## Background
Integrators who equip drilling rooms for circuit board makers need a four-spindle CNC drilling machine that drills one pattern in four stacks of panels at once. They tie it into the supplies of one customer's room and hand it over to that customer's fitters. About 60 are wanted a year. It is a premium product: hole accuracy and uptime come before price. The maker is a machine builder with machining, sheet metal, welding, plastics and assembly shops, and suppliers for castings, forgings, extrusions, stone, mouldings, motion parts and controls.

## Goals
- Drill four stacks, each 460 x 610 mm, about 6 mm thick and up to 8 kg.
- Locate each stack by its own two pins: 3.175 mm across, 580 mm apart on the long centre line, 10 mm proud below.
- Place holes within 0.03 mm of true position from the pins.
- Run drills at 140,000 rpm or more. Shanks are 3.175 mm, drills 38.1 mm long, with 7.6 mm depth rings.
- Travel at 25 m/min or more between holes.
- Let each spindle change its own drills from a store of at least 80.
- Hold the stack down at the hole and draw off the chips there.
- Load from the front, at 750 to 950 mm above the floor.

## Constraints
- At most 3.7 m wide, 2.4 m deep when closed, 2.7 m high and 8,000 kg.
- Three-shift duty in a room at 22 ± 1 °C.
- Site supplies: 400 V three-phase, 8 kW; air at 6 bar and cooling water at 20 °C and 3 bar, all in 12 mm tube; extraction of 100 m³/h through a 50 mm pipe from above.
- No access to moving parts while they run; emergency stops on both sides; electrical equipment to EN 60204-1.
- A power failure must drop neither a head nor a drill.
- Switchgear and supplies must be serviceable without dismantling the machine.

## Design

**1. What panel and drill change ask of the travels**

Four stations stand side by side at 565 mm pitch. A 460 mm panel needs 230 mm each way in X. The drill change needs more: a gripper 145 mm right of each spindle must reach a holder 175 mm left of the station's middle, so the slide must go 320 mm left. X therefore travels 650 mm, and between its limit switches covers 325 mm left to 275 mm right of the pins. Y travels 825 mm, for the 610 mm panel and a tool ledge ahead of it.

Each foot presses with two 16 mm cylinders at 6 bar: 2 x 0.6 x π x 8² = 241 N. With an 8 kg stack, a station carries 320 N.

**2. The table moves and the bridge stands**

- A moving bridge over a fixed table would accelerate the 1,345 kg beam. At 6 m/s² that takes 8 kN; the loaded table, about 330 kg, takes 2 kN.
- Stations two by two would be narrower, but two 690 mm plates and the ledge make a table 1,510 mm deep. With 825 mm of travel and this layout's 345 mm for covers and cabinet, that is 2.68 m, over the 2.4 m limit.

So the table carries Y, and one cross-slide carries X and all four heads.

**3. Stone for the bed and the bridge**

Bed, risers, uprights and beam are lapped granite: 4,030 + 2 x 70.5 + 2 x 70 + 1,345 = 5,656 kg. The table's 2 kN moves a 7,000 kg machine at only 0.3 m/s². The beam spans 2,300 mm between uprights. Under about 2 kN from the slide it sags 2,000 x 2,300³ / (48 x 50,000 x 5.6 x 10⁹) = 0.002 mm. A welded steel frame would need stress relief and long machined rail seats, and would grow more with heat. Ledges lapped on risers and beam set the rails straight.

**4. Screws that outweigh what they move**

X and Y use size 35 rails and 40 x 10 ball screws. At 3,000 rpm these give 30 m/min. Linear motors would be faster, but would put heat beside the slide and cost more, for speed the brief does not ask for.

At 6 m/s² the inertia of the turning parts counts as extra mass. The 10.2 kg Y screw alone counts as 0.5 x 10.2 x 0.02² x (2π / 0.01)² = 800 kg.

| Axis | Load, screw, coupling, rotor | Force needed | Servo, rated / peak |
|---|---|---|---|
| Y | about 2,000 kg | 12 kN | 10 N m: 5.7 / 17 kN |
| X | about 1,600 kg | 9.6 kN | 6.4 N m: 3.6 / 10.9 kN |

The site's 8 kW does not carry these forces up to full speed. At full rating X and Y would add 5.1 kW to the 2.9 kW of the spindles and the 24 V supply, before losses. So the controller has to hold the six axes together to 3.5 kW from the mains, a limit that isn't in the model yet. That leaves 8.0 - 2.9 - 3.5 = 1.6 kW for losses in spindles, inverters and supply, enough down to an efficiency of 64%. With a fifth of the 3.5 kW lost in drives and motors, X and Y together keep 6 m/s² up to 0.13 m/s and reach full speed in about 0.17 s, not 0.08 s. Braking goes into resistors and is as hard as before.

Full speed stops in 0.5² / (2 x 6) = 21 mm, inside the 25 mm from switch to buffer if switch and drive react within 8 ms, which their data must confirm. Paired 7206 bearings hold each screw at the motor; the far 6206 floats as the screw warms. On average a Y block carries (330 x 9.81 + 4 x 241) / 4 = 1.05 kN of its 49.5 kN. Sealed scales with 1 µm resolution measure the slide and table themselves.

**5. Pins on the table, not on the wear plate**

The 6061 table is 2,260 x 830 x 70 mm. Pockets 48 mm deep bring it from about 319 to 238 kg. Phenolic plates 15 mm thick take the stray drilling. The pin bushes screw straight to the table through windows in these plates, so changing a plate keeps the datum. Each bush is set with a gauge pin in its own spindle. Front bushes have a round hole, rear ones a slot, and an air plunger in each takes up the play from left to right.

Table and slide are both aluminium, so station and head pitches grow alike while equally warm; 1 °C between them shifts the outer heads by 848 x 23.6 x 10⁻⁶ = 0.020 mm. The price is a mismatch with the granite: 1,720 x 16 x 10⁻⁶ = 0.028 mm per °C between the Y rails. The side load this puts on the blocks is still to be worked out.

**6. A head that clamps before it drills**

Each Z saddle runs on size 15 rails with a 16 x 10 screw. Its 2.4 N m servo gives 1.36 kN, against a 241 N foot and about 12 kg of weight. It has a brake, as the weight could turn the screw with 12 x 9.81 x 0.01 / (2π) = 0.19 N m; such brakes hold about the rated torque. The bought air-bearing spindle runs at 160,000 rpm and sits in a split clamp. The foot lands first; its 15 mm stroke covers a 7 mm plunge, which takes the drill 5 mm into the stack.

**7. Drills pass through a holder**

A spindle cannot pick straight from a cassette: its foot ends in a 40 mm ring, and stored drills stand 10.5 mm apart. It sets the drill in a lone holder whose 10 mm neck passes through the foot's 11 mm hole. The gripper then carries it to one of four 25-drill cassettes. Setting a drill in the holder takes 78 of the 80 mm that Z can descend.

**8. Chips, water and cables**

Each foot has its own pipe of 17 mm bore up to the common outlet. A quarter of 100 m³/h gives 31 m/s there, and the 40 mm outlet still has 22 m/s. But a landed foot admits air only through about 107 mm² of grooves and gap, which takes 65 m/s; the buyer must say what vacuum the site has. Two cable carriers on the beam and one beside the Y screw take cables and tubes. Air, oil and coolant keep to bays outside the electrical cabinet.

**9. A hood to load under, locked while axes or spindles run**

One framed 5 mm polycarbonate hood opens the front between the pods. Two damped gas springs balance it. Axes and spindles are live only while it is down and bolted. Emergency stops sit on both side pods. On power loss the Z brakes close, springs hold collets and jaws, and rod locks hold the grippers.

An end lock would hold only a raised gripper; one caught in mid-stroke would sink with its drill. So each lift cylinder carries a rod lock, 50 mm tall, on its upper end. It is fed with the working air and springs shut at any height below 3 bar. It holds 200 N, against 4 N of weight and the 0.3 x π x (12.5² - 5²) = 124 N with which the cylinder can then still push.

**Making, at 60 a year**

- Granite: lapped by a stone works, with threaded inserts.
- Stand: 120 x 120 x 6 mm tube, sawn and welded.
- Table, slide and main head parts: milled 6061; the numbers do not pay for casting tools.
- Apron, header, roof and sill: 2 mm steel, laser cut and bent, each with one rolled 80 mm corner, screwed to 4 mm walls.
- Side pods: 5 mm ABS, thermoformed, with 3° draft and a 58 mm edge radius.
- Pin bushes, transfer holders and foot rods: stainless steel, milled or turned.
- Bought: rails, screws, servos, spindles, cylinders, scales, carriers and switchgear.

**Assembly and service**

1. Level the stand on six mounts and lower the bed.
2. Fit risers, Y rails and drive, then the table and stations.
3. Erect the bridge; fit X, the slide and the shelf.
4. Hang the heads, each on one round dowel hole and one slot.
5. Add walls, cabinet, pipes and cables, then covers, hood and pods.

Two rear doors open the cabinet, bay covers the air and oil, and pod hatches the X motor and gas springs. X and Y are oiled centrally; Z is greased at nipples.

**Check against the brief**

| Target | Verdict |
|---|---|
| 460 x 610 mm panels | Met; at least 45 mm spare in X and 25 mm in Y |
| 8 kg a station; pins | Met; pins enter a hole and a slot, both 3.2 mm wide |
| 0.03 mm hole position | Not shown: pin play, scales, run-out and heat are to be added up, then tested |
| 140,000 rpm | Met: 160,000 |
| 25 m/min | Met: 30 |
| 80 drills a spindle | Met: 100 |
| Hold-down and chips | 241 N; suction to be tested |
| Loading height | Met: 850 mm |
| Size | Met: 3.28 m wide, 2.17 m deep closed, 2.45 m high |
| 8,000 kg | Met: about 7,000 kg, estimated |
| 8 kW | Met only once the axes are capped: 2.9 + 3.5 = 6.4 kW, and 1.6 kW for losses. The cap slows long moves slightly and is to be tested before release |
| Air and water | Connections met; coolant flow to be tested |
| Three shifts | Open: X can take 6 m/s² for only (3.6 / 9.6)² = 14% of the time; life and servo heating to be worked out over a drilling cycle, then tested |
| Guarding, EN 60204-1 | Hood locked, two stops; conformity to be tested |
| Power failure | Met: brakes hold the heads, springs the drills, and rod locks the grippers at any height |
| Service access | Met: doors and bay covers at the rear |
| Price | Not costed |

Limits and open points:

- Over a station, only the controller's limits keep Z and gripper off the table, as both need their full strokes over the ledge. An interlock with Y's position has to be added.
- The eight-beam light curtain is too short to guard the opening; it only blocks the pin clamps while the hood is open. Their plungers move inside holes and slots 3.2 mm wide, out of a finger's reach.
- The open hood's handle is 2.07 m up, high for a short operator; it needs a pull strap.
- The vacuum hoses have only about 30 mm of slack at worst, an estimate to be tested; if they pull taut, they must be longer.
- Cut edges of skirts and covers are square and need careful deburring.

design.py (build123d, millimetres) builds the pieces and their assembly, and ends with product, the parts list, where each made piece names the folder of its shop programs. Its other words: bodies: what moves as one, the first standing still; joins: how the copies of a body hold; joints: a tree, each at 0 in the pose drawn; stops: copies that meet at the end of a range; loops: pins that close a linkage; couples: gears, screws, belts and cables; cables: drawn only; order: each copy with the way it comes from, and how far; show: about six seconds of the product at work; slings: cloth or cord fast to two bodies; carries: the load of its use; yearly: how many are made in a year; spec: the ratings, loads, sizes and flows of such a product; drives: what moves each axis; tools: tool points with their payload. Part 1 of 6:

FILE: design.py
"""Four-spindle CNC drilling machine for circuit boards: granite bridge, screw-driven table, cross-slide and heads."""

import math
from collections import defaultdict, namedtuple
from contextlib import contextmanager

from build123d import *


EX, EY, EZ = Vector(1, 0, 0), Vector(0, 1, 0), Vector(0, 0, 1)
SIDES = (-1, 1)
CUT = Mode.SUBTRACT

# Metric screws: ISO 261 pitches, ISO 273 holes, ISO 4762 and ISO 7380 heads
PITCHES = {3: 0.5, 4: 0.7, 5: 0.8, 6: 1, 8: 1.25, 10: 1.5, 12: 1.75, 16: 2, 20: 2.5, 24: 3}
FINE = 1.5
CLEAR = {3: 3.4, 4: 4.5, 5: 5.5, 6: 6.6, 8: 9, 10: 11, 12: 13.5, 16: 17.5, 20: 22}
CLEAR_COARSE = {5: 5.8, 6: 7}  # for long rows of holes in sheet
COUNTERBORE = {4: 8, 5: 10, 6: 11, 8: 15, 10: 18, 12: 20}
CAP_HEAD = {3: (5.5, 2.5), 4: (7, 3), 5: (8.5, 4), 6: (10, 5), 8: (13, 6), 10: (16, 8), 12: (18, 10), 16: (24, 14)}
BUTTON_HEAD = {4: (7.6, 2.5), 5: (9.5, 3), 6: (10.5, 4), 8: (14, 5)}
LEAD_IN = 0.5
DOWEL, DOWEL_L, STONE_DOWEL, STONE_DOWEL_L, SLIP = 6, 24, 16, 50, 0.02  # ISO 2338: tight in one piece, a slip fit in the other
DOWEL_SLOT_W, DOWEL_SLOT_RUN = DOWEL + 2 * SLIP, 2  # takes the second of two dowels that stand far apart

# Enclosure
WIDTH, FRONT, REAR = 3270, -1000, 1000
OPENING, SEAM = 1220, 2  # half the opening between the pods
WALL_X = OPENING + SEAM
BELLY, APRON_TOP, HEADER_LOW, ROOF = 430, 750, 1758, 2025
LEAN, CORNER = 24, 80
POD_EDGE, POD_WALL, POD_DRAFT = 58, 5, 3  # draft for the forming tool
GLUE_LINE, GASKET, POD_BOLT_IN, PAINT = 0.3, 1, 17, 0.06
POD_X = WALL_X + 0.5
SHEET, BRACKET_T, WALL_T, END_T, LINER_T = 2, 3, 4, 6, 1.5
WALL_OUT = WALL_X + WALL_T
APRON_LIP, HEM, HEADER_REAR = 70, 25, -260
ANGLE, ANGLE_T, ANGLE_HALF = 30, 5, 1210  # stiffens apron, header and roof
ROOF_ANGLE_YS = (-200, 360)  # behind the roof's front edge and under its middle
CHEEK_REAR, CHEEK_LOW, LINER_INSET = -195, 670, 105
BRIDGE_LOW, WALL_SPLIT = 1790, 200
BULKHEAD_Y, BULKHEAD_LOW, BULKHEAD_T = 620, 880, 5
CABINET_X, CABINET_TOP, CABINET_RIM, POST_W, POST_DEPTH = 860, 1902, 35, 60, 20
DOOR_LOW, DOOR_GAP, SEAL_W, SEAL_T, DOOR_OPEN = 845, 4, 16, 6, 120
DOOR_W, DOOR_H = CABINET_X + CABINET_RIM - 7 - SEAM, CABINET_TOP - 2 - DOOR_LOW
DOOR_VENT, DOOR_LOCK, DOOR_RIB, KNUCKLE_D, KNUCKLE_L, LOCK_D = 370, 300, 220, 16, 50, 22  # heights from the door's middle, then hinge and lock
BAY_W, BAY_LOW, BAY_TOP, SIDE_RIM = 310, 700, 1940, 65
SERVICE_HATCH, SERVICE_LAP = [(-720, 800), (560, 800), (560, 1720), (-310, 1720)], 35  # the opening in a pod's side
SKIRT_LOW, SKIRT_FOLD = 100, 16
WINDOW_Y, WINDOW_LOW, PANE_T, HOOD_PANE_T, PANE_HALF = -456, 1576, 3, 5, 1204
CURTAIN_Z, CURTAIN_INSET, EYE_PITCH, EYES, EYE_D = 1050, 72, 44, 8, 16
BUTTON_X, BUTTON_ZS, BUTTON_HOLE = 1460, (1040, 1200, 1360), 22.5  # IEC 60947-5-1 hole
TOWER_X, TOWER_Y, TOWER_POLE, TOWER_D, LAMP_H = 1272, -225, 262, 70, 55
DUCT_Y, DUCT_Z, DUCT, DUCT_WALL = -160, 1855, 50, 3  # the bar that carries the chip pipes
STUB_D, STUB_WALL, STUB_LOW, PIPE_ZS = 20, 1.5, 1795, (1975, 1945)
OUTLET_D, OUTLET_BORE, OUTLET_LOW, OUTLET_TOP = 50, 40, 1920, 2070

# Stand and granite
BED_FRONT, BED_REAR, BED_TOP = -798, 898, 610
BED_HALF, SLAB_LOW, BED_LOW, KEEL_INSET = 1450, 460, 290, 25
TUBE, TUBE_WALL, PAD_T, FOOT_PAD_T = 120, 6, 15, 25
TUBE_Z = BED_LOW - PAD_T - TUBE / 2
STAND_HALF = OPENING - SHEET
TROUGH_HALF, TROUGH_Z = 110, 570
RISER_X, RISER_W, RISER_H = 835, 210, 80
RISER_SINK, DATUM_W, DATUM_H = 24, 14, 5  # each rail is pushed against a lapped ledge
BEAM_FRONT, BEAM_REAR, BEAM_LOW, BEAM_TOP = 170, 450, 900, 1530
CHANNEL_HALF, CHANNEL_DEPTH = 80, 100
UPRIGHT_W, TIE_Y, TIE_SPAN, TIE_LENGTH = 300, 360, 160, 950

# Profile rails and blocks, DIN 645 sizes 35 and 15
Guide = namedtuple("Guide", "width height waist pitch screw head sink top gap block_w block_l steel_l holes depth")
G35 = Guide(34, 29, 25, 80, 8, 14, 12, 55, 7.5, 70, 112.4, 80, 50, 12)
G15 = Guide(15, 15, 11, 60, 4, 7.5, 5.3, 28, 4.3, 34, 61.4, 39.4, 26, 5)

# Screw drives. Their z runs from the screw's shoulder to the motor; the housing's sole lies at y = -CENTRE_H.
Screw = namedtuple("Screw", "d journal journal_l thread_l fine end end_l nut_d nut_l flange_d flange_t flats pcd bolt angles")
Mount = namedtuple("Mount", "bearing_d bearing_w shoulder cap_d cap_t cap_pcd cap_bolt width block_l floor wall length bolt bolt_x bolt_zs")
Servo = namedtuple("Servo", "flange flange_t pilot pcd bolt shaft shaft_l coupling_d coupling_l")
S40 = Screw(40, 30, 72, 25, 1.5, 25, 38, 63, 93, 93, 14, 70, 78, 8, (15, 45, 135, 165, 195, 225, 315, 345))
S16 = Screw(16, 12, 36, 14, 1, 10, 15, 28, 57, 48, 10, 40, 38, 5, (0, 45, 135, 180, 225, 315))
M40 = Mount(62, 16, 54, 100, 10, 82, 6, 136, 45, 48, 20, 195, 12, 52, (72, 148))
M16 = Mount(28, 8, 24, 54, 5, 42, 4, 90, 21, 30, 16, 100, 6, 33, (38, 66))
V130 = Servo(130, 14, 110, 145, 8, 22, 55, 78, 96)
V80 = Servo(80, 8, 70, 90, 5, 19, 35, 40, 48)
LEAD, CENTRE_H = 10, 75
CAP_LAND = 0.5  # a bearing cap clamps the outer rings before it meets the housing
SWITCH_GAP, TRIP = 1.5, 25  # a limit switch trips this far before the buffer, and the drive stops from full speed in 21
READER_L = 60  # a scale's reading head
NUT_BRACKET_L, BUFFER_L, TAIL_L, TAIL_JOURNAL, FITTING_T = 80, 30, 90, 21, 5.5

# Y axis and table
Y_TRAVEL, Y_BACK = 825, 145
TABLE_FRONT, TABLE_DEPTH, TABLE_LOW, TABLE_T = -225, 830, 765, 70
LEDGE, LEDGE_T = 130, 25
Y_RAIL_X, Y_RAIL_MID, Y_RAIL_L = 860, 20, 1440
Y_BLOCK_YS, Y_NUT, SHOE_T = (290, 720), 505, 20  # from the table's front edge
POCKET_XS = ((90, 215), (335, 545), (565, 775), (945, 1105))
POCKET_YS, POCKET_DEPTH = ((250, 405), (425, 575), (595, 730)), 48
BELLOWS_HALF, BELLOWS_TOP, BELLOWS_END, PLEAT, PLEATS = 440, 752, 925, 22, 28
BELLOWS_YS = (200, 780)  # on the table
SUPPORT_FOOT, RUNNER_W = 190, 32
STATION_W, STATION_D, STATION_T = 555, 690, 15
STACK_W, STACK_D, STACK_T, PIN_SPAN, SHANK = 460, 610, 6, 580, 3.175
PIN_HOLE, PIN_SLOT, PIN_SLOT_DEPTH, PIN_FUNNEL = 3.2, 4, 11, 2
PIN_BUSH_XS, PIN_BUSH_HALF, PIN_BUSH_H, PLUNGER_Z, PLUNGER_D, CLAMP_STUD, CLAMP_TEE = (-10, 18), 19, 14.8, 7.5, 3, 6, 44
AIR_GROOVE, AIR_GROOVE_DEPTH, AIR_FEED, AIR_FEED_D = 10, 7, Vector(-310, 330, 0), 22  # under the station plates
DRILLED_XS, DRILLED_YS, BIT_D = (-190, 190), (-205, 25), 1
TRAY_X, TRAY_Y, TRAY_W, TRAY_D, TRAY_T = 143, 68, 272, 104, 22
CASSETTE_W, CASSETTE_D, CASSETTE_T, CASSETTE_PITCH, CASSETTE_SINK = 56, 76, 29, 60, 10
BIT_L, BIT_PITCH, BIT_SINK = 38.1, (10.5, 15), 15
RING_D, RING_SEAT, RING_SINK, BIT_BORE = 7.6, 7.8, 3, 6.6  # a bit is located by its ring, over a bore that takes drills to 6.35
GAUGE_X, TRANSFER_X = -85, -175
TRANSFER_H, NECK_D, NECK_L = TRAY_T - CASSETTE_SINK + CASSETTE_T, 10, 24  # the neck passes through the foot
PILOT_D, PILOT_L, TRANSFER_STUD = 14, 4, 16  # centres a transfer holder, and a lift cylinder
Y_SCALE_X, Y_CARRIER_X, HANGER_SINK = 250, -250, 25

# X axis and cross-slide
X_TRAVEL, SLIDE_X = 650, -90
X_MID = -25  # the middle of the travel: the grippers reach the transfer holders, and the spindles both edges of a 530 panel
HEAD_PITCH, HEADS = 565, 4
HEAD_XS = [HEAD_PITCH * (k - (HEADS - 1) / 2) for k in range(HEADS)]
X_RAIL_ZS, X_RAIL_L, X_SCREW_Z = (980, 1220), 2640, 1100
SLIDE_LEFT, SLIDE_RIGHT, SLIDE_LOW, SLIDE_TOP, SLIDE_T = -990, 1030, 900, 1325, 25
SLIDE_BACK = BEAM_FRONT - G35.top
SLIDE_FACE = SLIDE_BACK - SLIDE_T
X_NUT, X_READER = 780, 0  # read at its middle, the slide grows with heat as the table does
X_SCALE_Z = 1290
Chain = namedtuple("Chain", "width height radius link")
X_CHAIN, Y_CHAIN = Chain(186, 45, 75, 56), Chain(66, 25, 32, 30)
CHAIN_Y, CHAIN_START, CHAIN_END, CHAIN_BEND = 323, 900, 1045, 1310
CHAIN_END_T = 9
CHAIN_LOW = BEAM_TOP + X_CHAIN.height / 2
CHAIN_HIGH = CHAIN_LOW + 2 * X_CHAIN.radius
SHELF_Z, SHELF_REAR, SHELF_RIGHT = BEAM_TOP + 2 * X_CHAIN.radius + X_CHAIN.height + CHAIN_END_T + BRACKET_T, 455, 1065
RIB_T, RIB_LOW, RIB_DEPTH = 12, 1260, 45

# Z head. Its x is measured from the spindle; y and z are the machine's.
# The stored bits stand below the stacks' tops, so Z and gripper need their whole strokes over the ledge.
# Over a station only the controller's limits keep them off the table; the joints' ranges do not say so
Z_DOWN, Z_UP = 80, 20
SPINDLE_Y = -70
BARREL_D, BARREL_L, SPINDLE_L, SPINDLE_HEAD, NOSE_D, NOSE_L = 61.9, 153, 232, 73.5, 10, 7
COLLET_D, COLLET_TOP = 4.6, 22
BODY_W, BODY_T, BODY_LOW, BODY_TOP = 130, 20, 880, 1445
BODY_FACE = SLIDE_FACE - BODY_T
Z_RAIL_X, Z_RAIL_MID, Z_RAIL_L, Z_BLOCK_ZS = 40, 1070, 340, (1020, 1170)
Z_DATUM_W, Z_DATUM_H = 8, 3  # ledges for the rails and for the left blocks
Z_SCREW_Y, Z_SHOULDER, Z_THREAD = BODY_FACE - CENTRE_H, BODY_TOP - M16.length, 250
SADDLE_W, SADDLE_T, SADDLE_LOW, SADDLE_TOP, YOKE_T = 120, 20, 950, 1215, 25
SADDLE_BACK = BODY_FACE - G15.top
SADDLE_FACE = SADDLE_BACK - SADDLE_T
HOLDER_W, HOLDER_H, CAP_DEPTH, CLAMP_GAP, CLAMP_X = 104, 120, 45, 1, 42
SPINDLE_Z = SADDLE_LOW + HOLDER_H - BARREL_L
STOP_H, STOP_L, Z_BUFFER_L, DOG_LOW = 15, 20, 10, 1170
ROD_X, ROD_D, ROD_L, BUSH_D, BUSH_L, GUIDE_W, GUIDE_H = 66, 10, 209, 14, 20, 28, 112
FOOT_Z, FOOT_D, FOOT_H, FOOT_FLOOR, EAR_T, FOOT_STROKE = 893, 80, 42, 5, 12, 15
ROD_THREAD, ROD_PLAY, ROD_FLATS, ROD_FLATS_L = 16, 0.04, 9, 10
SWIVEL_D, SWIVEL_L = 16, 22
PISTON_TIP = FOOT_Z + FOOT_H + ROD_L + SWIVEL_L - 12 - SADDLE_TOP
PORT_D, PORT_Z, PORT_ANGLE, ELBOW_R, ELBOW_OUT, ELBOW_RISE = 20, 17, 225, 40, 100, 70
CUFF_D, CUFF_L = 29, 24
CUFF_BORE = 18.6  # stretched over its pipe, the cuff holds the hose's pull
INSERT_D, INSERT_SEAT, INSERT_T = 40, 26, 4
INSERT_NECK, INSERT_BORE, INSERT_CUP, PRY_RIM, AIR_SLOT = INSERT_SEAT - 0.1, NECK_D + 1, 18, 1.5, (6, 2)
O_RING_CORD, O_RING_ROOT, O_RING_GROOVE, O_RING_Z = 1.5, 23.5, 2, 2.2
FOOT_PORTS = (13, 98)
GRIPPER_X, GRIPPER_Z, GRIPPER_STROKE, LIFT_W, LIFT_H = 145, 1028, 50, 46, 100
ROD_LOCK_W, LIFT_TOP = 38, LIFT_H + 50  # the rod lock stands on the lift cylinder, and clears its switches' grooves
CHUCK_DROP, CHUCK_H, JAW_L, JAW_STROKE = 73, 44, 21, 2
JAW_GRIP, JAW_OPEN, JAW_T, JAW_W, JAW_NOTCH, LIFT_THREAD = 1.5, 2.2, 5, 10, 14, 16  # the jaws meet the shank before their stroke ends
REED_ZS, REED_L = (25, 75), 22
Z_SCALE_X, Z_SCALE_MID, Z_SCALE_L, Z_READER = -125, 1150, 310, 1135
READER_BOW = 145  # the slack in the reading head's cable stands this far forward
VALVE_Z, BOARD_Z = 1455, 1605
HATCH_Z, HATCH_W, HATCH_H, HATCH_LAP = 1530, 110, 220, 14  # valves and board come out forward on their plate
BOARD_W, BOARD_H, BOARD_T, STANDOFF = 90, 60, 1.6, 8

# Hood. Its own y runs back along the side bars to zero at the pivot, and its z out of the pane.
PIVOT_Y, PIVOT_Z, HOOD_L, HOOD_HALF, HOOD_OPEN = -460, 1542, 1030, 1205, 28
BAR, BAR_CORE, HINGE_T, PAD_RUBBER = 30, 6.8, 8, 3  # 30 x 30 profile, slot 8
SHAFT_D, SHAFT_PLAY, SHAFT_FLATS, SHAFT_L = 30, 0.2, 20, 70
BOSS_D, BOSS_L, BOSS_FLANGE, BOSS_PCD, DOUBLER_T = 44, 28, 80, 64, 12
CRANK, CRANK_W, CRANK_LAG, POST_D, STRUT_L, STRUT_X = 100, 50, 20, 30, 385, 1289
SLEEVE_D, SLEEVE_L = 46, 44
KEEPER_Y, KEEPER_L, BOLT_D, BOLT_STROKE = -700, 56, 10, 16


def grid(xs, ys, zs):
    """Every point with one of the xs, ys and zs; a single number stands for itself."""
    xs, ys, zs = ([v] if isinstance(v, (int, float)) else v for v in (xs, ys, zs))
    return [Vector(x, y, z) for x in xs for y in ys for z in zs]


def about(middle, half):
    return (middle - half, middle + half)


def row(middle, pitch, count):
    return [middle + pitch * (k - (count - 1) / 2) for k in range(count)]


def circle_of(pcd, z, angles=(45, 135, 225, 315)):
    return [Vector(pcd / 2, 0, z).rotate(Axis.Z, a) for a in angles]


def facing(point, way, x_dir=None):
    """A place at the point whose z looks that way."""
    return Location(Plane(origin=point, x_dir=x_dir, z_dir=way))


def spot(place, point):
    return (place * Pos(point)).position


def spots(places, points):
    return [spot(place, p) for place in (places if isinstance(places, list) else [places]) for p in points]


def heading(place, way):
    return spot(place, way) - place.position


def moved(points, by):
    return [p + by for p in points]


def slope_y(z, inset=0):
    """Where the leaning front, or a plane that far inside it, lies at a height."""
    return FRONT + (z - APRON_TOP) * math.tan(math.radians(LEAN)) + inset / math.cos(math.radians(LEAN))


# Frames of the units
TABLE = Pos(0, TABLE_FRONT, TABLE_LOW)
SLIDE = Pos(SLIDE_X, 0, 0)
HOOD = Pos(0, PIVOT_Y, PIVOT_Z) * Rot(-HOOD_OPEN, 0, 0)
NUT_ROOM = BUFFER_L + NUT_BRACKET_L / 2
X_THREAD, Y_THREAD = X_TRAVEL + 2 * NUT_ROOM, Y_TRAVEL + 2 * NUT_ROOM
X_DRIVE = facing((X_NUT + X_MID + X_TRAVEL / 2 + NUT_ROOM, BEAM_FRONT + CHANNEL_DEPTH - CENTRE_H, X_SCREW_Z), EX, EZ)
Y_DRIVE = facing((0, TABLE_FRONT + Y_NUT + Y_BACK + NUT_ROOM, TROUGH_Z + CENTRE_H), EY, -EX)
Z_DRIVE = facing((0, Z_SCREW_Y, Z_SHOULDER), EZ, -EX)
X_REACH, Y_REACH = X_DRIVE.position.Y - SLIDE_BACK, TABLE_LOW - Y_DRIVE.position.Z
X_NUT_AT = facing((X_NUT, X_DRIVE.position.Y, X_SCREW_Z), EX, EZ)
Y_NUT_AT = facing((0, Y_NUT, -Y_REACH), EY, -EX)
X_RAILS = [facing((0, BEAM_FRONT, z), -EY, EX) for z in X_RAIL_ZS]
Y_RAILS = [facing((s * Y_RAIL_X, Y_RAIL_MID, BED_TOP + RISER_H), EZ, EY) for s in SIDES]
Z_RAILS = [facing((s * Z_RAIL_X, BODY_FACE, Z_RAIL_MID), -EY, EZ) for s in SIDES]
X_BLOCKS = [facing(p, -EY, EX) for p in grid(HEAD_XS, BEAM_FRONT, X_RAIL_ZS)]
Z_BLOCKS = [facing(p, -EY, EZ) for p in grid(about(0, Z_RAIL_X), BODY_FACE, Z_BLOCK_ZS)]
SHOES = [Pos(p) for p in grid(about(0, Y_RAIL_X), Y_BLOCK_YS, -SHOE_T)]
Y_BLOCKS = [shoe * Pos(0, 0, -G35.top) * Rot(0, 0, 90 if shoe.position.Y < Y_NUT else -90) for shoe in SHOES]
X_SCALE_L, Y_SCALE_L = X_TRAVEL + 220, Y_TRAVEL + 175
X_READER_AT = facing((X_READER, BEAM_FRONT, X_SCALE_Z), -EY, EX)
X_SCALE = X_READER_AT * Pos(X_MID, 0, 0)
Y_MIDDLE = TABLE_FRONT + Y_NUT + Y_BACK - Y_TRAVEL / 2
Y_SCALE = facing((Y_SCALE_X, Y_MIDDLE, BED_TOP), EZ, EY)
Z_SCALE = facing((Z_SCALE_X, SLIDE_FACE, Z_SCALE_MID), -EY, EZ)
X_SWITCHES = [facing((X_MID + x, BEAM_FRONT, X_SCALE_Z), -EY, EX) for x in (SLIDE_LEFT - X_TRAVEL / 2 + TRIP, SLIDE_RIGHT + X_TRAVEL / 2 - TRIP)]
Y_SWITCHES = [facing((Y_SCALE_X - 30, y, BED_TOP), EZ, EY) for y in about(Y_MIDDLE, Y_TRAVEL / 2 + 30 - TRIP)]
X_CHAINS = [Pos(s * CHAIN_START, CHAIN_Y, BEAM_TOP) * Rot(0, 0, 90 - 90 * s) for s in SIDES]
Y_CHAIN_AT = facing((Y_CARRIER_X, -60, BED_TOP), EZ, EY)
Y_CHAIN_END, Y_CHAIN_RUN = TABLE_FRONT + Y_NUT + 60, 480
HANGER_STEP = 40
READER_HANGER = Pos(Y_SCALE_X + 28, Y_NUT, 0)
CHAIN_HANGER = Pos(Y_CARRIER_X, Y_NUT + 15, 0) * Rot(0, 0, 90)
BELLOWS_FRAMES = [Pos(0, BELLOWS_YS[0], 0), Pos(0, BELLOWS_YS[1], 0) * Rot(0, 0, 180)]
BELLOWS_SUPPORTS = [Pos(0, -BELLOWS_END, BED_TOP), Pos(0, BELLOWS_END, BED_TOP) * Rot(0, 0, 180)]
STATIONS = [Pos(x, (LEDGE + TABLE_DEPTH) / 2, TABLE_T) for x in HEAD_XS]
PIN_CLAMPS = [station * Pos(0, y, 0) for station in STATIONS for y in about(0, PIN_SPAN / 2)]
TRAYS = [Pos(x + TRAY_X, TRAY_Y, LEDGE_T) for x in HEAD_XS]
GAUGES = [Pos(x + GAUGE_X, TRAY_Y, LEDGE_T) for x in HEAD_XS]
TRANSFERS = grid([x + TRANSFER_X for x in HEAD_XS], TRAY_Y, LEDGE_T)
RISERS = [Pos(s * RISER_X, Y_RAIL_MID, BED_TOP) * Rot(0, 0, 90 - 90 * s) for s in SIDES]
X_OILER, Y_OILER = facing((-945, SLIDE_BACK, X_SCREW_Z), EY, EX), facing((-660, 130, 0), -EZ, EX)
WALL_FEET = [Pos(s * WALL_OUT, y, BED_TOP) * Rot(0, 0, 90 - 90 * s) for s in SIDES for y in (-690, 780)]
Z_STOPS = [Pos(0, BODY_FACE, DOG_LOW - Z_DOWN - Z_BUFFER_L), Pos(0, BODY_FACE, DOG_LOW + STOP_H + Z_UP + Z_BUFFER_L) * Rot(0, 180, 0)]
Z_DOG = Pos(0, SADDLE_BACK, DOG_LOW + STOP_H) * Rot(0, 0, 180)
GRIPPER = Pos(GRIPPER_X, SPINDLE_Y, GRIPPER_Z)
HATCH = facing((GRIPPER_X, SLIDE_BACK - BRACKET_T, HATCH_Z), -EY, EX)
VALVES = HATCH * Pos(0, VALVE_Z - HATCH_Z, 0)
BOARD = facing((GRIPPER_X, HATCH.position.Y + STANDOFF, BOARD_Z), EY, -EX)
UP_SLOPE = EZ.rotate(Axis.X, -LEAN)
OFF_SLOPE = (-EY).rotate(Axis.X, -LEAN)
CURTAIN = Vector(0, slope_y(CURTAIN_Z, CURTAIN_INSET), CURTAIN_Z)
CRANK_PIN = spot(HOOD * Rot(CRANK_LAG, 0, 0), (0, -CRANK, 0))
CRANK_STOP = spot(HOOD * Rot(CRANK_LAG, 0, 0), (0, -CRANK, (CRANK_W + SLEEVE_D) / 2))
STRUT_PIN = Vector(0, PIVOT_Y, CRANK_PIN.Z - math.sqrt(STRUT_L**2 - (CRANK_PIN.Y - PIVOT_Y) ** 2))
# The hood shuts when its pads meet the apron's front edge; its right hinge plate then lies 2 mm from the switch.
APRON_EDGE = Vector(0, FRONT + 2 * SHEET - PIVOT_Y, APRON_TOP - 2 * SHEET - PIVOT_Z)
HOOD_SHUT = HOOD_OPEN + math.degrees(math.atan2(-APRON_EDGE.Z, -APRON_EDGE.Y) - math.asin((BAR / 2 + BRACKET_T + PAD_RUBBER + 2 * SHEET) / APRON_EDGE.length))
HOOD_SWITCH = HOOD * Rot(HOOD_SHUT, 0, 0) * facing((WALL_X - LINER_T, -75, -25), -EX, EY)
GUARD_LOCK = facing(spot(HOOD * Rot(HOOD_SHUT, 0, 0), (WALL_OUT, KEEPER_Y, 0)), EX, UP_SLOPE)
# A door's x runs toward its hinges, its y up or down, and its z out of the cabinet.
DOORS = [facing((s * (SEAM + DOOR_W / 2), REAR + DOOR_GAP, DOOR_LOW + DOOR_H / 2), EY, EX * s) for s in SIDES]
BAYS = [Pos(s * (OPENING - BAY_W / 2), 0, 0) for s in SIDES]
POD_BLOCKS = [(Vector(0, -850, BELLY), EZ), (Vector(0, slope_y(800), 800), -OFF_SLOPE), (Vector(0, slope_y(1700), 1700), -OFF_SLOPE),
              (Vector(0, 60, ROOF), -EZ), (Vector(0, 750, ROOF), -EZ), (Vector(0, REAR, 1400), -EY), (Vector(0, REAR, 830), -EY)]

# Hole patterns that two pieces share, each in the frame of the piece that is screwed on
STAND_XS = (-STAND_HALF + TUBE / 2, 0, STAND_HALF - TUBE / 2)
STAND_YS = (BED_FRONT + TUBE / 2, BED_REAR - TUBE / 2)
MOUNT_XS, STUD_TOP = (-1000, 150, 1000), TUBE_Z - TUBE / 2 + 20
BED_PADS = [Pos(x, y, BED_LOW - PAD_T) * Rot(0, 0, turn) for x in MOUNT_XS for y, turn in zip(STAND_YS, (0, 180))]
PAD_HOLE = Vector(0, 105, 0)
SKIRT_XS = row(0, 600, 3)
TIES = grid(about(0, TIE_SPAN / 2), TIE_Y, 0)
UPRIGHTS = [Pos(s * (BED_HALF - UPRIGHT_W / 2), 0, BED_TOP) for s in SIDES]
UPRIGHT_DOWELS = grid(0, (BEAM_FRONT + 50, BEAM_REAR - 50), 0)
RISER_BOLTS, RISER_DOWELS = grid(Y_RAIL_X - RISER_X, row(0, 320, 5), 0), grid(0, about(0, 560), 0)
TAIL_HOLES = grid(about(0, 54), -CENTRE_H, (-35, -76))
BUFFERS = grid(about(0, 50), -46, 0)
SHOE_HOLES = grid(about(0, 58), about(0, 30), SHOE_T)
SWITCH_HOLES = grid(about(0, 20), 0, 0)
HANGER_HOLES = grid(HANGER_STEP, about(0, 20), 0)
FRAME_HOLES = grid(row(0, 380, 3), 25, 0)
SUPPORT_HOLES = grid(about(0, 380), (145, 175), 0)
SUPPORT_WAYS = grid(about(0, 350) + about(0, 190), 0, 45)
STATION_HOLES = grid(about(0, 258), row(0, 310, 3), 0)
STACK_PINS = grid(0, about(0, PIN_SPAN / 2), 0)
PIN_BUSH_HOLES = grid(0, about(0, 13), 0)
TRAY_HOLES, TRAY_DOWELS = grid(about(0, 128), 0, 0), [Vector(128, 35, 0) * s for s in SIDES]
OILER_HOLES, OILER_PITCH, OILER_T = grid(0, about(0, 58), 0), 10, 16
CASSETTE_XS = row(0, CASSETTE_PITCH, 4)
BIT_XS, BIT_YS = row(0, BIT_PITCH[0], 5), row(0, BIT_PITCH[1], 5)
GAUGE_HOLES = grid(about(0, 48), 0, 0)
FOOT_SOLE_HOLES = grid(50, about(0, 60), 0)
BODY_HOLES = grid(0, SLIDE_FACE, (930, 1040, 1160)) + grid(about(0, 25), SLIDE_FACE, 1295)
BODY_DOWELS = grid(0, SLIDE_FACE, (960, 1300))
STOP_HOLES = grid(about(0, 11), 0, -STOP_H / 2)
CLAMP_ZS = row(HOLDER_H / 2, 45, 3)
HOLDER = Pos(0, SPINDLE_Y, SADDLE_LOW)
HOLDER_HOLES = grid(about(0, CLAMP_X), SADDLE_FACE - SPINDLE_Y, about(HOLDER_H / 2, 23))
HOLDER_DOWELS = grid(0, SADDLE_FACE - SPINDLE_Y, about(HOLDER_H / 2, 45))
GUIDE_HOLES = grid(0, 30, about(HOLDER_H / 2, 40))
YOKE_HOLES = grid(about(0, 38), SADDLE_FACE, SADDLE_TOP - YOKE_T / 2)
LINK_HOLES = grid(-48, SADDLE_FACE, about(Z_READER, 12))
GRIPPER_HOLES = grid(0, SLIDE_FACE - SPINDLE_Y, (30, 75))
GRIPPER_DOWELS = [Vector(s * 17, SLIDE_FACE - SPINDLE_Y, 52 + s * 30) for s in SIDES]
LIFT_HOLES = grid(about(0, 14), about(0, 14), 0)
SHELF_HOLES = grid([x for middle in row(0, HEAD_PITCH, HEADS - 1) for x in row(middle, 22, 5)] + [*about(0, 940)], SLIDE_FACE + 8, SLIDE_TOP)
RIB_FOOT_HOLES, RIB_WEB_HOLES = grid(0, SLIDE_BACK, (1272, 1314)), grid(0, SLIDE_BACK, (1400, 1550, 1700))
RIB_TOP_HOLES = grid(0, (190, SHELF_REAR - 20), SHELF_Z - BRACKET_T)
VALVE_PORTS, VALVE_HOLES = grid(row(0, 17, 4), about(0, 12), 0), grid(about(0, 42), 0, 0)
BOARD_HOLES = grid(about(0, BOARD_W / 2 - 4), about(0, BOARD_H / 2 - 4), 0)
SHELF_WAYS = grid((Z_SCALE_X, 56, 88, 120), SLIDE_BACK, CHAIN_HIGH)
COOLANT_WAYS = grid(about(0, 130), 250, SHELF_Z)
SHELF_CHAIN_HOLES = grid(about(0, CHAIN_END + 15), about(CHAIN_Y, 20), SHELF_Z)
HATCH_HOLES = grid(about(0, (HATCH_W + HATCH_LAP) / 2), row(0, HATCH_H / 2, 3), 0)
CLIP, CLIP_HOLES = Pos(76, 130, SHELF_Z), grid(about(0, 14), 0, 0)
CLIPS = [CLIP, facing((Z_SCALE_X, SLIDE_BACK - BRACKET_T, 1560), -EY, EX)]
MANIFOLD = Pos(0, 250, SHELF_Z)
COOLANT_MAIN = 12  # the tube that feeds or drains all four spindles
MANIFOLD_HOLES, MANIFOLD_XS, MANIFOLD_ZS = grid(about(0, 40), 20, 0), row(0, 18, HEADS), (14, 38)
# The last bolt of each cover is its earth screw.
APRON_BOLTS = grid(0, -915, 470) + grid(0, -965, (520, 700, 610))
HEADER_BOLTS = [Vector(0, -490, 1815), Vector(0, -400, 1975), Vector(0, -300, 1985), Vector(0, -445, 1895)]
ROOF_BOLTS = grid(0, (-200, 140, 500, 900, 620), ROOF - 45)
SILL_BOLTS = grid(0, 965, (520, 700, 610))
DUCT_BOLTS = grid(0, about(DUCT_Y, DUCT / 2 + 16), DUCT_Z)
BULKHEAD_BOLTS = grid(0, BULKHEAD_Y + 22, (940, 1270, 1600, 1930))
BOSS_BOLTS = [Vector(0, PIVOT_Y + p.X, PIVOT_Z + p.Y) for p in circle_of(BOSS_PCD, 0)]
CURTAIN_EYES, CURTAIN_BOLTS = row(0, EYE_PITCH, EYES), about(0, EYE_PITCH * (EYES + 1) / 2)
POD_BOLTS = [point + inward * (POD_WALL + GLUE_LINE + POD_BOLT_IN) for point, inward in POD_BLOCKS]
WINDOW_HOLES = grid(row(0, 380, 7), WINDOW_Y, HEADER_LOW + 21)
WINDOW_ANGLE = Pos(0, WINDOW_Y, HEADER_LOW + SHEET) * Rot(90, 0, 0)
WINDOW_ANGLE_HOLES = spots(WINDOW_ANGLE.inverse(), WINDOW_HOLES)
BAY_HOLES = grid(about(0, 110), REAR, (BAY_LOW + 20, BAY_TOP - 15))
FAN_HOLES = grid(about(0, 52.5), about(0, 52.5), 0)  # 120 mm fan
DOOR_VENTS = [Pos(0, s * DOOR_VENT, 0) for s in SIDES]
DOOR_LOCKS = grid(POST_W - DOOR_W / 2, about(0, DOOR_LOCK), 0)
DOOR_HANDLE = Pos(2 * POST_W - DOOR_W / 2, 0, SHEET) * Rot(0, 0, 90)
DOOR_HINGES = grid((DOOR_W + KNUCKLE_D) / 2 + 1, about(0, DOOR_VENT), KNUCKLE_D / 2 + SHEET)
GUARD_LOCK_HOLES = grid((25, 85), 0, 0)
SERVICE_HOLES = [Vector(0, y, z) for y, z in ((-650, 782), (-70, 782), (510, 782), (578, 1260), (510, 1738), (120, 1738), (-270, 1738), (-535, 1260))]
LIGHT_HOLES = grid(about(0, 110), -DUCT / 2, 0)
INLETS = {"Mains inlet": (-560, 60), "Main switch": (-690, 50), "Data socket": (-440, 28), "Air inlet": (-1060, 20), "Coolant inlet": (-1150, 20), "Coolant outlet": (1150, 20)}  # x, body
INLET_Z = 645
PANE_HOLES = grid(row(0, 240, 10), (0, -HOOD_L + BAR / 2), BAR / 2) + grid(about(0, HOOD_HALF - BAR / 2), row(-HOOD_L / 2, 240, 4), BAR / 2)
FRONT_CORES = (-HOOD_L + BAR / 2, -HOOD_L + 1.5 * BAR)
HANDLE_HOLES = grid(about(0, 80), -HOOD_L + BAR, 0)
HINGE_HOLES, KEEPER_HOLES = (-45, -115, -185), about(KEEPER_Y, 18)
CORNER_HOLES = [(0, -8), (0, -62), (-35, 0), (-75, 0)]

# Switchgear in the cabinet, and air and oil in the bay to its left: width, height, depth, height of its row, places along x
UNITS = {"Z servo drive": (60, 170, 170, 1740, (-300, -150, 150, 300)), "Spindle inverter": (110, 190, 160, 1740, (-650, -500, 500, 650)),
         "XY servo drive": (120, 230, 200, 1350, (650, 500)), "Motion controller": (360, 200, 110, 1350, (50,)),
         "Power supply": (125, 125, 115, 1350, (-350,)), "Main breaker": (80, 120, 105, 980, (-700,)), "Line filter": (120, 140, 105, 980, (-500,)),
         "Contactor": (70, 100, 105, 980, (-300, -150)), "Safety relay": (130, 100, 115, 980, (50,)),
         "Mains terminals": (170, 70, 105, 980, (550,)), "Control terminals": (170, 70, 105, 980, (300,)),
         "Air service unit": (200, 220, 105, 1330, (-1060,)), "Dump valve": (90, 130, 105, 1720, (-1115,)), "Clamp valve": (50, 90, 60, 1720, (-990,)),
         "Oil pump": (140, 150, 120, 990, (-1040,))}
UNIT_Y = BULKHEAD_Y + BULKHEAD_T
TRUNKING_ZS, TRUNKING_X, TRUNKING_HALF, TRUNKING, FINGER = (1140, 1553), 350, 320, 100, 50
TRUNKING_HOLES = grid(about(0, 250), 35, 0)
LOOM_X, SIDE_WAY_X, DROP_X, LANE = 760, 1120, 960, 12
CHAIN_LANES = row(CHAIN_Y, LANE, 14)
BULKHEAD_SLOTS = {"Long": (150, LOOM_X, TRUNKING_ZS[1]), "Short": (110, SIDE_WAY_X, TRUNKING_ZS)}
SIDE_ENTRY, SIDE_ENTRY_L = Vector(0, UNIT_Y + 65, TRUNKING_ZS[0] + 4), 110
GLANDS = {"Mains": (Vector(-702, 880, BULKHEAD_LOW), 25, 14), "Data": (Vector(INLETS["Data socket"][0], 880, BULKHEAD_LOW), 12, 6)}  # place, thread, cable
BULKHEAD_EARTH, SKIRT_EARTH, PANEL_EARTH, LUG_TIP = Vector(700, UNIT_Y, 980), Vector(-1072, 0, 443), Vector(DOOR_W / 2 - 90, 0, 0), Vector(14, 0, 14)
NARROW_WAY, WIDE_WAY, POD_WAY_D, POD_WAY = 18, 44, 70, Vector(0, UNIT_Y + 70, TRUNKING_ZS[0])


# Features


def block(xs, ys, zs, mode=Mode.ADD):
    with Locations(tuple(sum(span) / 2 for span in (xs, ys, zs))):
        Box(*(abs(b - a) for a, b in (xs, ys, zs)), mode=mode)


def pegs(points, way, d, length, mode=Mode.ADD):
    with Locations([facing(p, way) for p in points]):
        Cylinder(d / 2, length, align=(Align.CENTER, Align.CENTER, Align.MIN), mode=mode)


def disc(d, z0, z1, mode=Mode.ADD):
    pegs([(0, 0, z0)], EZ, d, z1 - z0, mode)


def drilled(points, out, d, depth):
    """Holes whose mouths lie at the points and look toward out."""
    pegs(points, -out, d, depth, CUT)


def tapped(points, out, size, depth, pitch=None):
    """Blind threads; the tap drill runs three pitches further."""
    pitch = pitch or PITCHES[size]
    drilled(points, out, round(size - pitch, 1), depth + 3 * pitch)
    drilled(points, out, size, depth)


def counterbored(points, out, size, depth, sink):
    drilled(points, out, CLEAR[size], depth)
    drilled(points, out, COUNTERBORE[size], sink)


def seat(points, out, d, depth, lead_in=LEAD_IN):
    """Fitting bores, each with a lead-in chamfer."""
    drilled(points, out, d, depth)
    with Locations([facing(p, out) for p in points]):
        Cone(d / 2, d / 2 + lead_in, lead_in, align=(Align.CENTER, Align.CENTER, Align.MAX), mode=CUT)


def hole_and_slot(hole, slot, out, along, depth):
    """Seats for two dowels: the hole locates the piece, and the slot only keeps it from turning."""
    seat([hole], out, DOWEL + SLIP, depth)
    with BuildSketch(facing(slot, out, along)) as mouth:
        SlotCenterToCenter(DOWEL_SLOT_RUN, DOWEL_SLOT_W)
    extrude(mouth.sketch, amount=-depth, mode=CUT)
    chamfer(edges(Select.LAST).group_by(Axis(slot, out))[-1], LEAD_IN)


def outline(points, radius=0, corners=None):
    """A closed polygon; the corners listed, or all, are rounded."""
    with BuildSketch() as sketch:
        with BuildLine():
            turn = sum(a[0] * b[1] - a[1] * b[0] for a, b in zip(points, points[1:] + points[:1]))
            Polyline(points if turn > 0 else points[::-1], close=True)
        make_face()
        if radius:
            fillet([sketch.vertices().sort_by_distance((*points[k], 0))[0] for k in corners or range(len(points))], radius)
    return sketch.sketch


def prism(sketch, plane, span, mode=Mode.ADD):
    extrude(plane.offset(span[0]) * sketch, amount=span[1] - span[0], dir=plane.z_dir, mode=mode)


def turned(points):
    revolve(Plane.XZ * outline(points), Axis.Z)


def folded(path, t, rolled=None):
    """The section of a folded sheet that lies left of the path. Bends have an inside radius of t; the rolled corner has the enclosure's."""
    path = [Vector(p) for p in path]
    normals = [EZ.cross(b - a).normalized() for a, b in zip(path, path[1:])]
    other = [p + (m + n) * (t / (1 + m.dot(n))) for p, m, n in zip(path, normals[:1] + normals, normals + normals[-1:])]
    with BuildSketch() as sketch:
        add(outline([(p.X, p.Y) for p in path + other[::-1]]))
        for k in range(1, len(path) - 1):
            outer, inner = (path[k], other[k]) if normals[k - 1].cross(normals[k]).Z > 0 else (other[k], path[k])
            radius = CORNER - t if k == rolled else t
            fillet(sketch.vertices().sort_by_distance(inner)[0], radius)
            fillet(sketch.vertices().sort_by_distance(outer)[0], radius + t)
    return sketch.sketch


def side_view(inset=0, within=None):
    """The enclosure's outline from the side, or the part of it within a polygon."""
    low, top, rear = BELLY + inset, ROOF - inset, REAR - inset
    knee = APRON_TOP - inset * math.tan(math.radians(LEAN / 2))
    with BuildSketch() as sketch:
        add(outline([(FRONT + inset, low), (rear, low), (rear, top), (slope_y(top, inset), top), (FRONT + inset, knee)], CORNER - inset))
        if within:
            add(outline(within, 6), mode=Mode.INTERSECT)
    return sketch.sketch


def rail_holes(guide, length):
    return grid(row(0, guide.pitch, int((length - 20) // guide.pitch) + 1), 0, 0)


def block_holes(guide):
    return grid(about(0, guide.holes / 2), about(0, guide.holes / 2), guide.top)


def housing_holes(mount):
    return grid(about(0, mount.bolt_x), -CENTRE_H, mount.bolt_zs)


def bracket_holes(reach):
    return grid(about(0, 52), reach, about(0, 22))


def scale_holes(length):
    return grid(about(0, length / 2 - 12), 0, 0)


def reader_holes(height):
    return grid(about(0, 20), -28, height)


def reader_outlet(end, height):
    """Where the cable leaves one end of a reading head."""
    return Vector(end * READER_L / 2, -28, height - 20)


def chain_holes(x, z):
    return grid(x + 15, about(0, 20), z)


def unit_holes(name):
    return grid(0, about(0, UNITS[name][1] / 2 + 9), 0)


def unit_places(name):
    return [facing((x, UNIT_Y, UNITS[name][3]), EY, -EX) for x in UNITS[name][4]]


def inlet_holes(d):
    return grid(about(0, d / 2 + 10), 0, 0)


def pod_place(side, x, point, out):
    """A place on a pod's drafted skin, x from the middle, over a point of the side view."""
    draft = math.radians(POD_DRAFT)
    return facing(point + EX * (side * x) - out * ((x - POD_X) * math.tan(draft)), out * math.cos(draft) + EX * (side * math.sin(draft)))


def button_places(side):
    return [pod_place(side, BUTTON_X, Vector(0, slope_y(z), z), OFF_SLOPE) for z in (BUTTON_ZS if side > 0 else BUTTON_ZS[:1])]


TOWER = pod_place(1, TOWER_X, Vector(0, TOWER_Y, ROOF), EZ)
TRUNKINGS = [facing(p, EY, -EX) for p in grid(about(0, TRUNKING_X), UNIT_Y, TRUNKING_ZS)]

# Threaded inserts in the granite: points, way out, size, depth
BED_INSERTS = [(spots(BED_PADS, [PAD_HOLE + EZ * PAD_T]), -EZ, 16, 30), (spots(UPRIGHTS, TIES), EZ, 20, 42),
               (spots(Y_DRIVE, housing_holes(M40)), EZ, 12, 28), (spots(Y_DRIVE * Pos(0, 0, -Y_THREAD), TAIL_HOLES), EZ, 12, 34),
               (spots(Y_SCALE, scale_holes(Y_SCALE_L)), EZ, 5, 12), (spots(Y_SWITCHES, SWITCH_HOLES), EZ, 4, 12),
               (spots(Y_CHAIN_AT, chain_holes(0, 0)), EZ, 5, 12), (spots(BELLOWS_SUPPORTS, SUPPORT_HOLES), EZ, 6, 15),
               (spots(WALL_FEET, FOOT_SOLE_HOLES), EZ, 10, 22), (spots(RISERS, RISER_BOLTS), EZ, 12, 28)]
BEAM_INSERTS = [(spots(X_RAILS, rail_holes(G35, X_RAIL_L)), -EY, 8, 16), (spots(X_DRIVE, housing_holes(M40)), -EY, 12, 28),
                (spots(X_DRIVE * Pos(0, 0, -X_THREAD), TAIL_HOLES), -EY, 12, 34), (spots(X_SCALE, scale_holes(X_SCALE_L)), -EY, 5, 12),
                (spots(X_SWITCHES, SWITCH_HOLES), -EY, 4, 12), (spots(X_CHAINS, chain_holes(0, 0)), EZ, 5, 12)]
RISER_INSERTS = [(spots(facing((Y_RAIL_X - RISER_X, 0, RISER_H), EZ, EY), rail_holes(G35, Y_RAIL_L)), EZ, 8, 16)]


# Standard parts


def make_screw(size, length):
    head, key = CAP_HEAD[size]
    with BuildPart() as screw:
        disc(size, -length, 0)
        disc(head, 0, size)
        with BuildSketch(Plane.XY.offset(size)):
            RegularPolygon(key / 2, 6, major_radius=False)
        extrude(amount=-0.55 * size, mode=CUT)
    return screw.part


def make_button_screw(size, length):
    head, key = BUTTON_HEAD[size]
    with BuildPart() as screw:
        turned([(0, -length), (size / 2, -length), (size / 2, 0), (head / 2, 0), (head / 2, 0.15 * size), (0.42 * size, 0.55 * size), (0, 0.55 * size)])
        with BuildSketch(Plane.XY.offset(0.55 * size)):
            RegularPolygon(key / 2, 6, major_radius=False)
        extrude(amount=-0.35 * size, mode=CUT)
    return screw.part


def make_ring(bore, outside, length):
    with BuildPart() as ring:
        disc(outside, 0, length)
        disc(bore, 0, length, CUT)
    return ring.part


def make_grommet(hole, wall):
    with BuildPart() as grommet:
        r = hole / 2
        turned([(r - 2.5, 2), (r + 2, 2), (r + 2, 0), (r, 0), (r, -wall), (r + 1, -wall), (r - 0.5, -wall - 2), (r - 2.5, -wall - 2)])
    return grommet.part


def make_circlip():
    with BuildPart() as clip:
        add(make_ring(28.6, 37, 1.5))
        block((0, 20), about(0, 2), (0, 1.5), CUT)
    return clip.part


def make_pin(d, z0, z1):
    with BuildPart() as pin:
        disc(d, z0, z1)
        chamfer(pin.edges().filter_by(GeomType.CIRCLE), 0.4)
    return pin.part


def make_nut(size, flats, height):
    with BuildPart() as nut:
        with BuildSketch():
            RegularPolygon(flats / 2, 6, major_radius=False)
            Circle(size / 2, mode=CUT)
        extrude(amount=height)
    return nut.part


def make_weld_nut():
    with BuildPart() as nut:
        turned([(2.5, 0), (9, 0), (9, 1.2), (3.5, 1.2), (3.5, 7), (2.5, 7)])
    return nut.part


def make_standoff():
    with BuildPart() as standoff:
        with BuildSketch():
            RegularPolygon(2.75, 6, major_radius=False)
        extrude(amount=STANDOFF)
        disc(3, -BRACKET_T, 0)
        disc(3, 2, STANDOFF, CUT)
    return standoff.part


def make_fitting(thread, body, length):
    with BuildPart() as fitting:
        with BuildSketch():
            RegularPolygon(body / 2, 6, major_radius=False)
        extrude(amount=length / 2)
        disc(body - 1, length / 2, length)
        disc(thread, -5, 0)
        disc(thread / 2, -5, length, CUT)
    return fitting.part


def make_buffer(d, length, stud, stud_l):
    with BuildPart() as buffer:
        disc(d, 0, length)
        fillet(buffer.edges().sort_by(Axis.Z)[-1], d / 10)
        disc(stud, -stud_l, 0)
    return buffer.part


def make_o_ring():
    with BuildPart() as ring:
        Torus((O_RING_ROOT + O_RING_CORD) / 2, O_RING_CORD / 2)
    return ring.part


def make_gland(kind):
    _, thread, bore = GLANDS[kind]
    with BuildPart() as gland:
        add(make_nut(bore, thread + 5, 5))
        disc(thread + 3, 5, 22)
        disc(thread, -10, 0)
        disc(bore, -10, 22, CUT)
    return gland.part


# Stand and granite


def make_levelling_mount():
    with BuildPart() as mount:
        turned([(0, 0), (80, 0), (80, 25), (35, 50), (12, 50), (12, STUD_TOP), (0, STUD_TOP)])
        with BuildSketch(Plane.XY.offset(50)):
            RegularPolygon(18, 6, major_radius=False)
        extrude(amount=18)
    return mount.part


def box_tube(size, wall, length):
    with BuildPart() as tube:
        with BuildSketch(Plane.YZ):
            RectangleRounded(size, size, 2 * wall)
            RectangleRounded(size - 2 * wall, size - 2 * wall, wall, mode=CUT)
        extrude(amount=length / 2, both=True)
    return tube.part

def make_stand_rail():
    with BuildPart() as rail:
        add(box_tube(TUBE, TUBE_WALL, 2 * STAND_HALF))
        drilled(grid(MOUNT_XS, 0, -TUBE / 2), -EZ, 28, TUBE_WALL)
    return rail.part


def make_stand_tie():
    with BuildPart() as tie:
        add(box_tube(TUBE, TUBE_WALL, BED_REAR - BED_FRONT - 2 * TUBE))
        drilled(grid(SKIRT_XS, -TUBE / 2, 0), -EY, 6, TUBE_WALL)
    return tie.part


def make_foot_pad():
    with BuildPart() as pad:
        with BuildSketch():
            RectangleRounded(TUBE, TUBE - 4, 10)
            Circle(12, mode=CUT)
        extrude(amount=FOOT_PAD_T)
    return pad.part


def make_bed_pad():
    with BuildPart() as pad:
        prism(outline([(-60, -30), (60, -30), (60, 140), (-60, 140)], 10), Plane.XY, (0, PAD_T))
        drilled([PAD_HOLE], -EZ, CLEAR[16], PAD_T)
    return pad.part


def skirt(half):
    top = SLAB_LOW - 3
    with BuildPart() as panel:
        prism(folded([(SKIRT_FOLD, top), (0, top), (0, SKIRT_LOW)], SHEET), Plane.YZ, about(0, half))
    return panel.part


def make_long_skirt():
    with BuildPart() as panel:
        add(skirt(OPENING))
        drilled([SKIRT_EARTH], -EY, CLEAR[6], SHEET)
    return panel.part


def make_side_skirt():
    with BuildPart() as panel:
        add(skirt((BED_REAR - BED_FRONT) / 2 - SKIRT_FOLD + 1))
        drilled(grid(SKIRT_XS, 0, TUBE_Z), -EY, CLEAR[6], SHEET)
    return panel.part


def make_bed():
    """All dowel holes in the granite are steel bushes, potted while risers and bridge stand parallel and square."""
    with BuildPart() as bed:
        block(about(0, BED_HALF), (BED_FRONT, BED_REAR), (SLAB_LOW, BED_TOP))
        block(about(0, OPENING - KEEL_INSET), (BED_FRONT + KEEL_INSET, BED_REAR - KEEL_INSET), (BED_LOW, SLAB_LOW))
        block(about(0, TROUGH_HALF), (-640, BED_REAR), (TROUGH_Z, BED_TOP), CUT)
        for inserts in BED_INSERTS:
            tapped(*inserts)
        seat(spots(RISERS, RISER_DOWELS) + spots(UPRIGHTS, UPRIGHT_DOWELS), EZ, STONE_DOWEL, STONE_DOWEL_L / 2)
    return bed.part


def make_riser():
    edge = Y_RAIL_X - RISER_X + G35.width / 2
    with BuildPart() as riser:
        block(about(0, RISER_W / 2), about(0, Y_RAIL_L / 2 + 5), (0, RISER_H))
        chamfer(riser.edges().group_by(Axis.Z)[-1], 3)
        block((edge, edge + DATUM_W), about(0, Y_RAIL_L / 2), (RISER_H, RISER_H + DATUM_H))
        tapped(*RISER_INSERTS[0])
        counterbored(moved(RISER_BOLTS, EZ * RISER_H), EZ, 12, RISER_H, RISER_SINK)
        seat(RISER_DOWELS, -EZ, STONE_DOWEL + SLIP, STONE_DOWEL_L / 2 + 2)
    return riser.part


def make_upright():
    with BuildPart() as upright:
        block(about(0, UPRIGHT_W / 2), (BEAM_FRONT, BEAM_REAR), (0, BEAM_LOW - BED_TOP))
        chamfer(upright.edges().filter_by(Axis.Z), 4)
        drilled(TIES, -EZ, CLEAR[20], BEAM_LOW - BED_TOP)
        seat(UPRIGHT_DOWELS, -EZ, STONE_DOWEL + SLIP, STONE_DOWEL_L / 2 + 2)
        seat(moved(UPRIGHT_DOWELS, EZ * (BEAM_LOW - BED_TOP)), EZ, STONE_DOWEL, STONE_DOWEL_L / 2)
    return upright.part


def make_beam():
    ties = moved(spots(UPRIGHTS, TIES), EZ * (BEAM_TOP - BED_TOP))
    with BuildPart() as beam:
        block(about(0, BED_HALF), (BEAM_FRONT, BEAM_REAR), (BEAM_LOW, BEAM_TOP))
        chamfer(beam.edges().filter_by(Axis.X), 4)
        block(about(0, BED_HALF), (BEAM_FRONT, BEAM_FRONT + CHANNEL_DEPTH), about(X_SCREW_Z, CHANNEL_HALF), CUT)
        drilled(ties, EZ, CLEAR[20], BEAM_TOP - BEAM_LOW)
        drilled(ties, EZ, 56, 36)
        for z in X_RAIL_ZS:
            block(about(0, X_RAIL_L / 2), (BEAM_FRONT - DATUM_H, BEAM_FRONT), (z - G35.width / 2 - DATUM_W, z - G35.width / 2))
        seat(moved(spots(UPRIGHTS, UPRIGHT_DOWELS), EZ * (BEAM_LOW - BED_TOP)), -EZ, STONE_DOWEL + SLIP, STONE_DOWEL_L / 2 + 2)
        for inserts in BEAM_INSERTS:
            tapped(*inserts)
    return beam.part


# Guides, screws and servos


def rail_section(guide, play=0):
    w, n, h = guide.width / 2 + play, guide.waist / 2 + play, guide.height
    half = [(w, 0), (w, 0.45 * h), (n, 0.58 * h), (n, 0.68 * h), (w, 0.8 * h), (w, 0.95 * h + play), (w - 0.05 * h, h + play)]
    return outline(half + [(-y, z) for y, z in half[::-1]])


def make_rail(guide, length):
    holes = moved(rail_holes(guide, length), EZ * guide.height)
    with BuildPart() as rail:
        prism(rail_section(guide), Plane.YZ, about(0, length / 2))
        drilled(holes, EZ, CLEAR[guide.screw], guide.height)
        drilled(holes, EZ, guide.head, guide.sink)
    return rail.part


def block_nipple(guide):
    """The tip of the grease nipple, or of the oil line's fitting, on a block's end."""
    return Vector(guide.block_l / 2 + guide.top / 4, 0, (guide.height + guide.top) / 2)


def nut_nipple(screw):
    return Vector(0, screw.flats / 2 + 8, -screw.flange_t / 2)


def make_guide_block(guide):
    with BuildPart() as carriage:
        block(about(0, guide.steel_l / 2), about(0, guide.block_w / 2), (guide.gap, guide.top))
        block(about(0, guide.block_l / 2), about(0, guide.block_w / 2 - 1), (guide.gap, guide.top - 2))
        prism(rail_section(guide, 0.03), Plane.YZ, about(0, guide.block_l / 2), CUT)
        drilled(block_holes(guide), EZ, guide.screw, guide.depth + 1)
        pegs([block_nipple(guide)], -EX, guide.screw + 2, guide.top / 4)
    return carriage.part


def make_ball_screw(screw, thread, tail=True):
    with BuildPart() as shaft:
        disc(screw.d, -thread, 0)
        disc(screw.journal, -thread - TAIL_JOURNAL if tail else 0, screw.journal_l)
        disc(screw.end, screw.journal_l, screw.journal_l + screw.end_l)
        ends = shaft.edges().filter_by(GeomType.CIRCLE).sort_by(Axis.Z)
        chamfer([ends[0], ends[-1]], LEAD_IN)
        if tail:
            add(Pos(0, 0, -thread - M40.bearing_w - 1.6) * make_ring(28.6, 32, 1.6), mode=CUT)  # DIN 471 groove
    return shaft.part


def make_ball_nut(screw):
    with BuildPart() as nut:
        disc(screw.flange_d, -screw.flange_t, 0)
        block(about(0, screw.flange_d), about(0, screw.flats / 2), (-screw.flange_t, 0), Mode.INTERSECT)
        disc(screw.nut_d - 0.04, 0, screw.nut_l - screw.flange_t)
        chamfer(nut.edges().sort_by(Axis.Z)[-1], 0.8)
        disc(screw.d + 0.4, -screw.flange_t, screw.nut_l, CUT)
        drilled(circle_of(screw.pcd, 0, screw.angles), EZ, CLEAR[screw.bolt], screw.flange_t)
        pegs([nut_nipple(screw)], -EY, 7, 8)
    return nut.part


def make_inner_ring(screw, mount):
    """The inner ring, with the balls drawn as a rib that runs in the outer ring."""
    section = mount.bearing_d - screw.journal
    with BuildPart() as ring:
        disc(screw.journal + 0.4 * section, 0, mount.bearing_w)
        disc(screw.journal + 0.75 * section, *about(mount.bearing_w / 2, mount.bearing_w / 4))
        disc(screw.journal, 0, mount.bearing_w, CUT)
    return ring.part
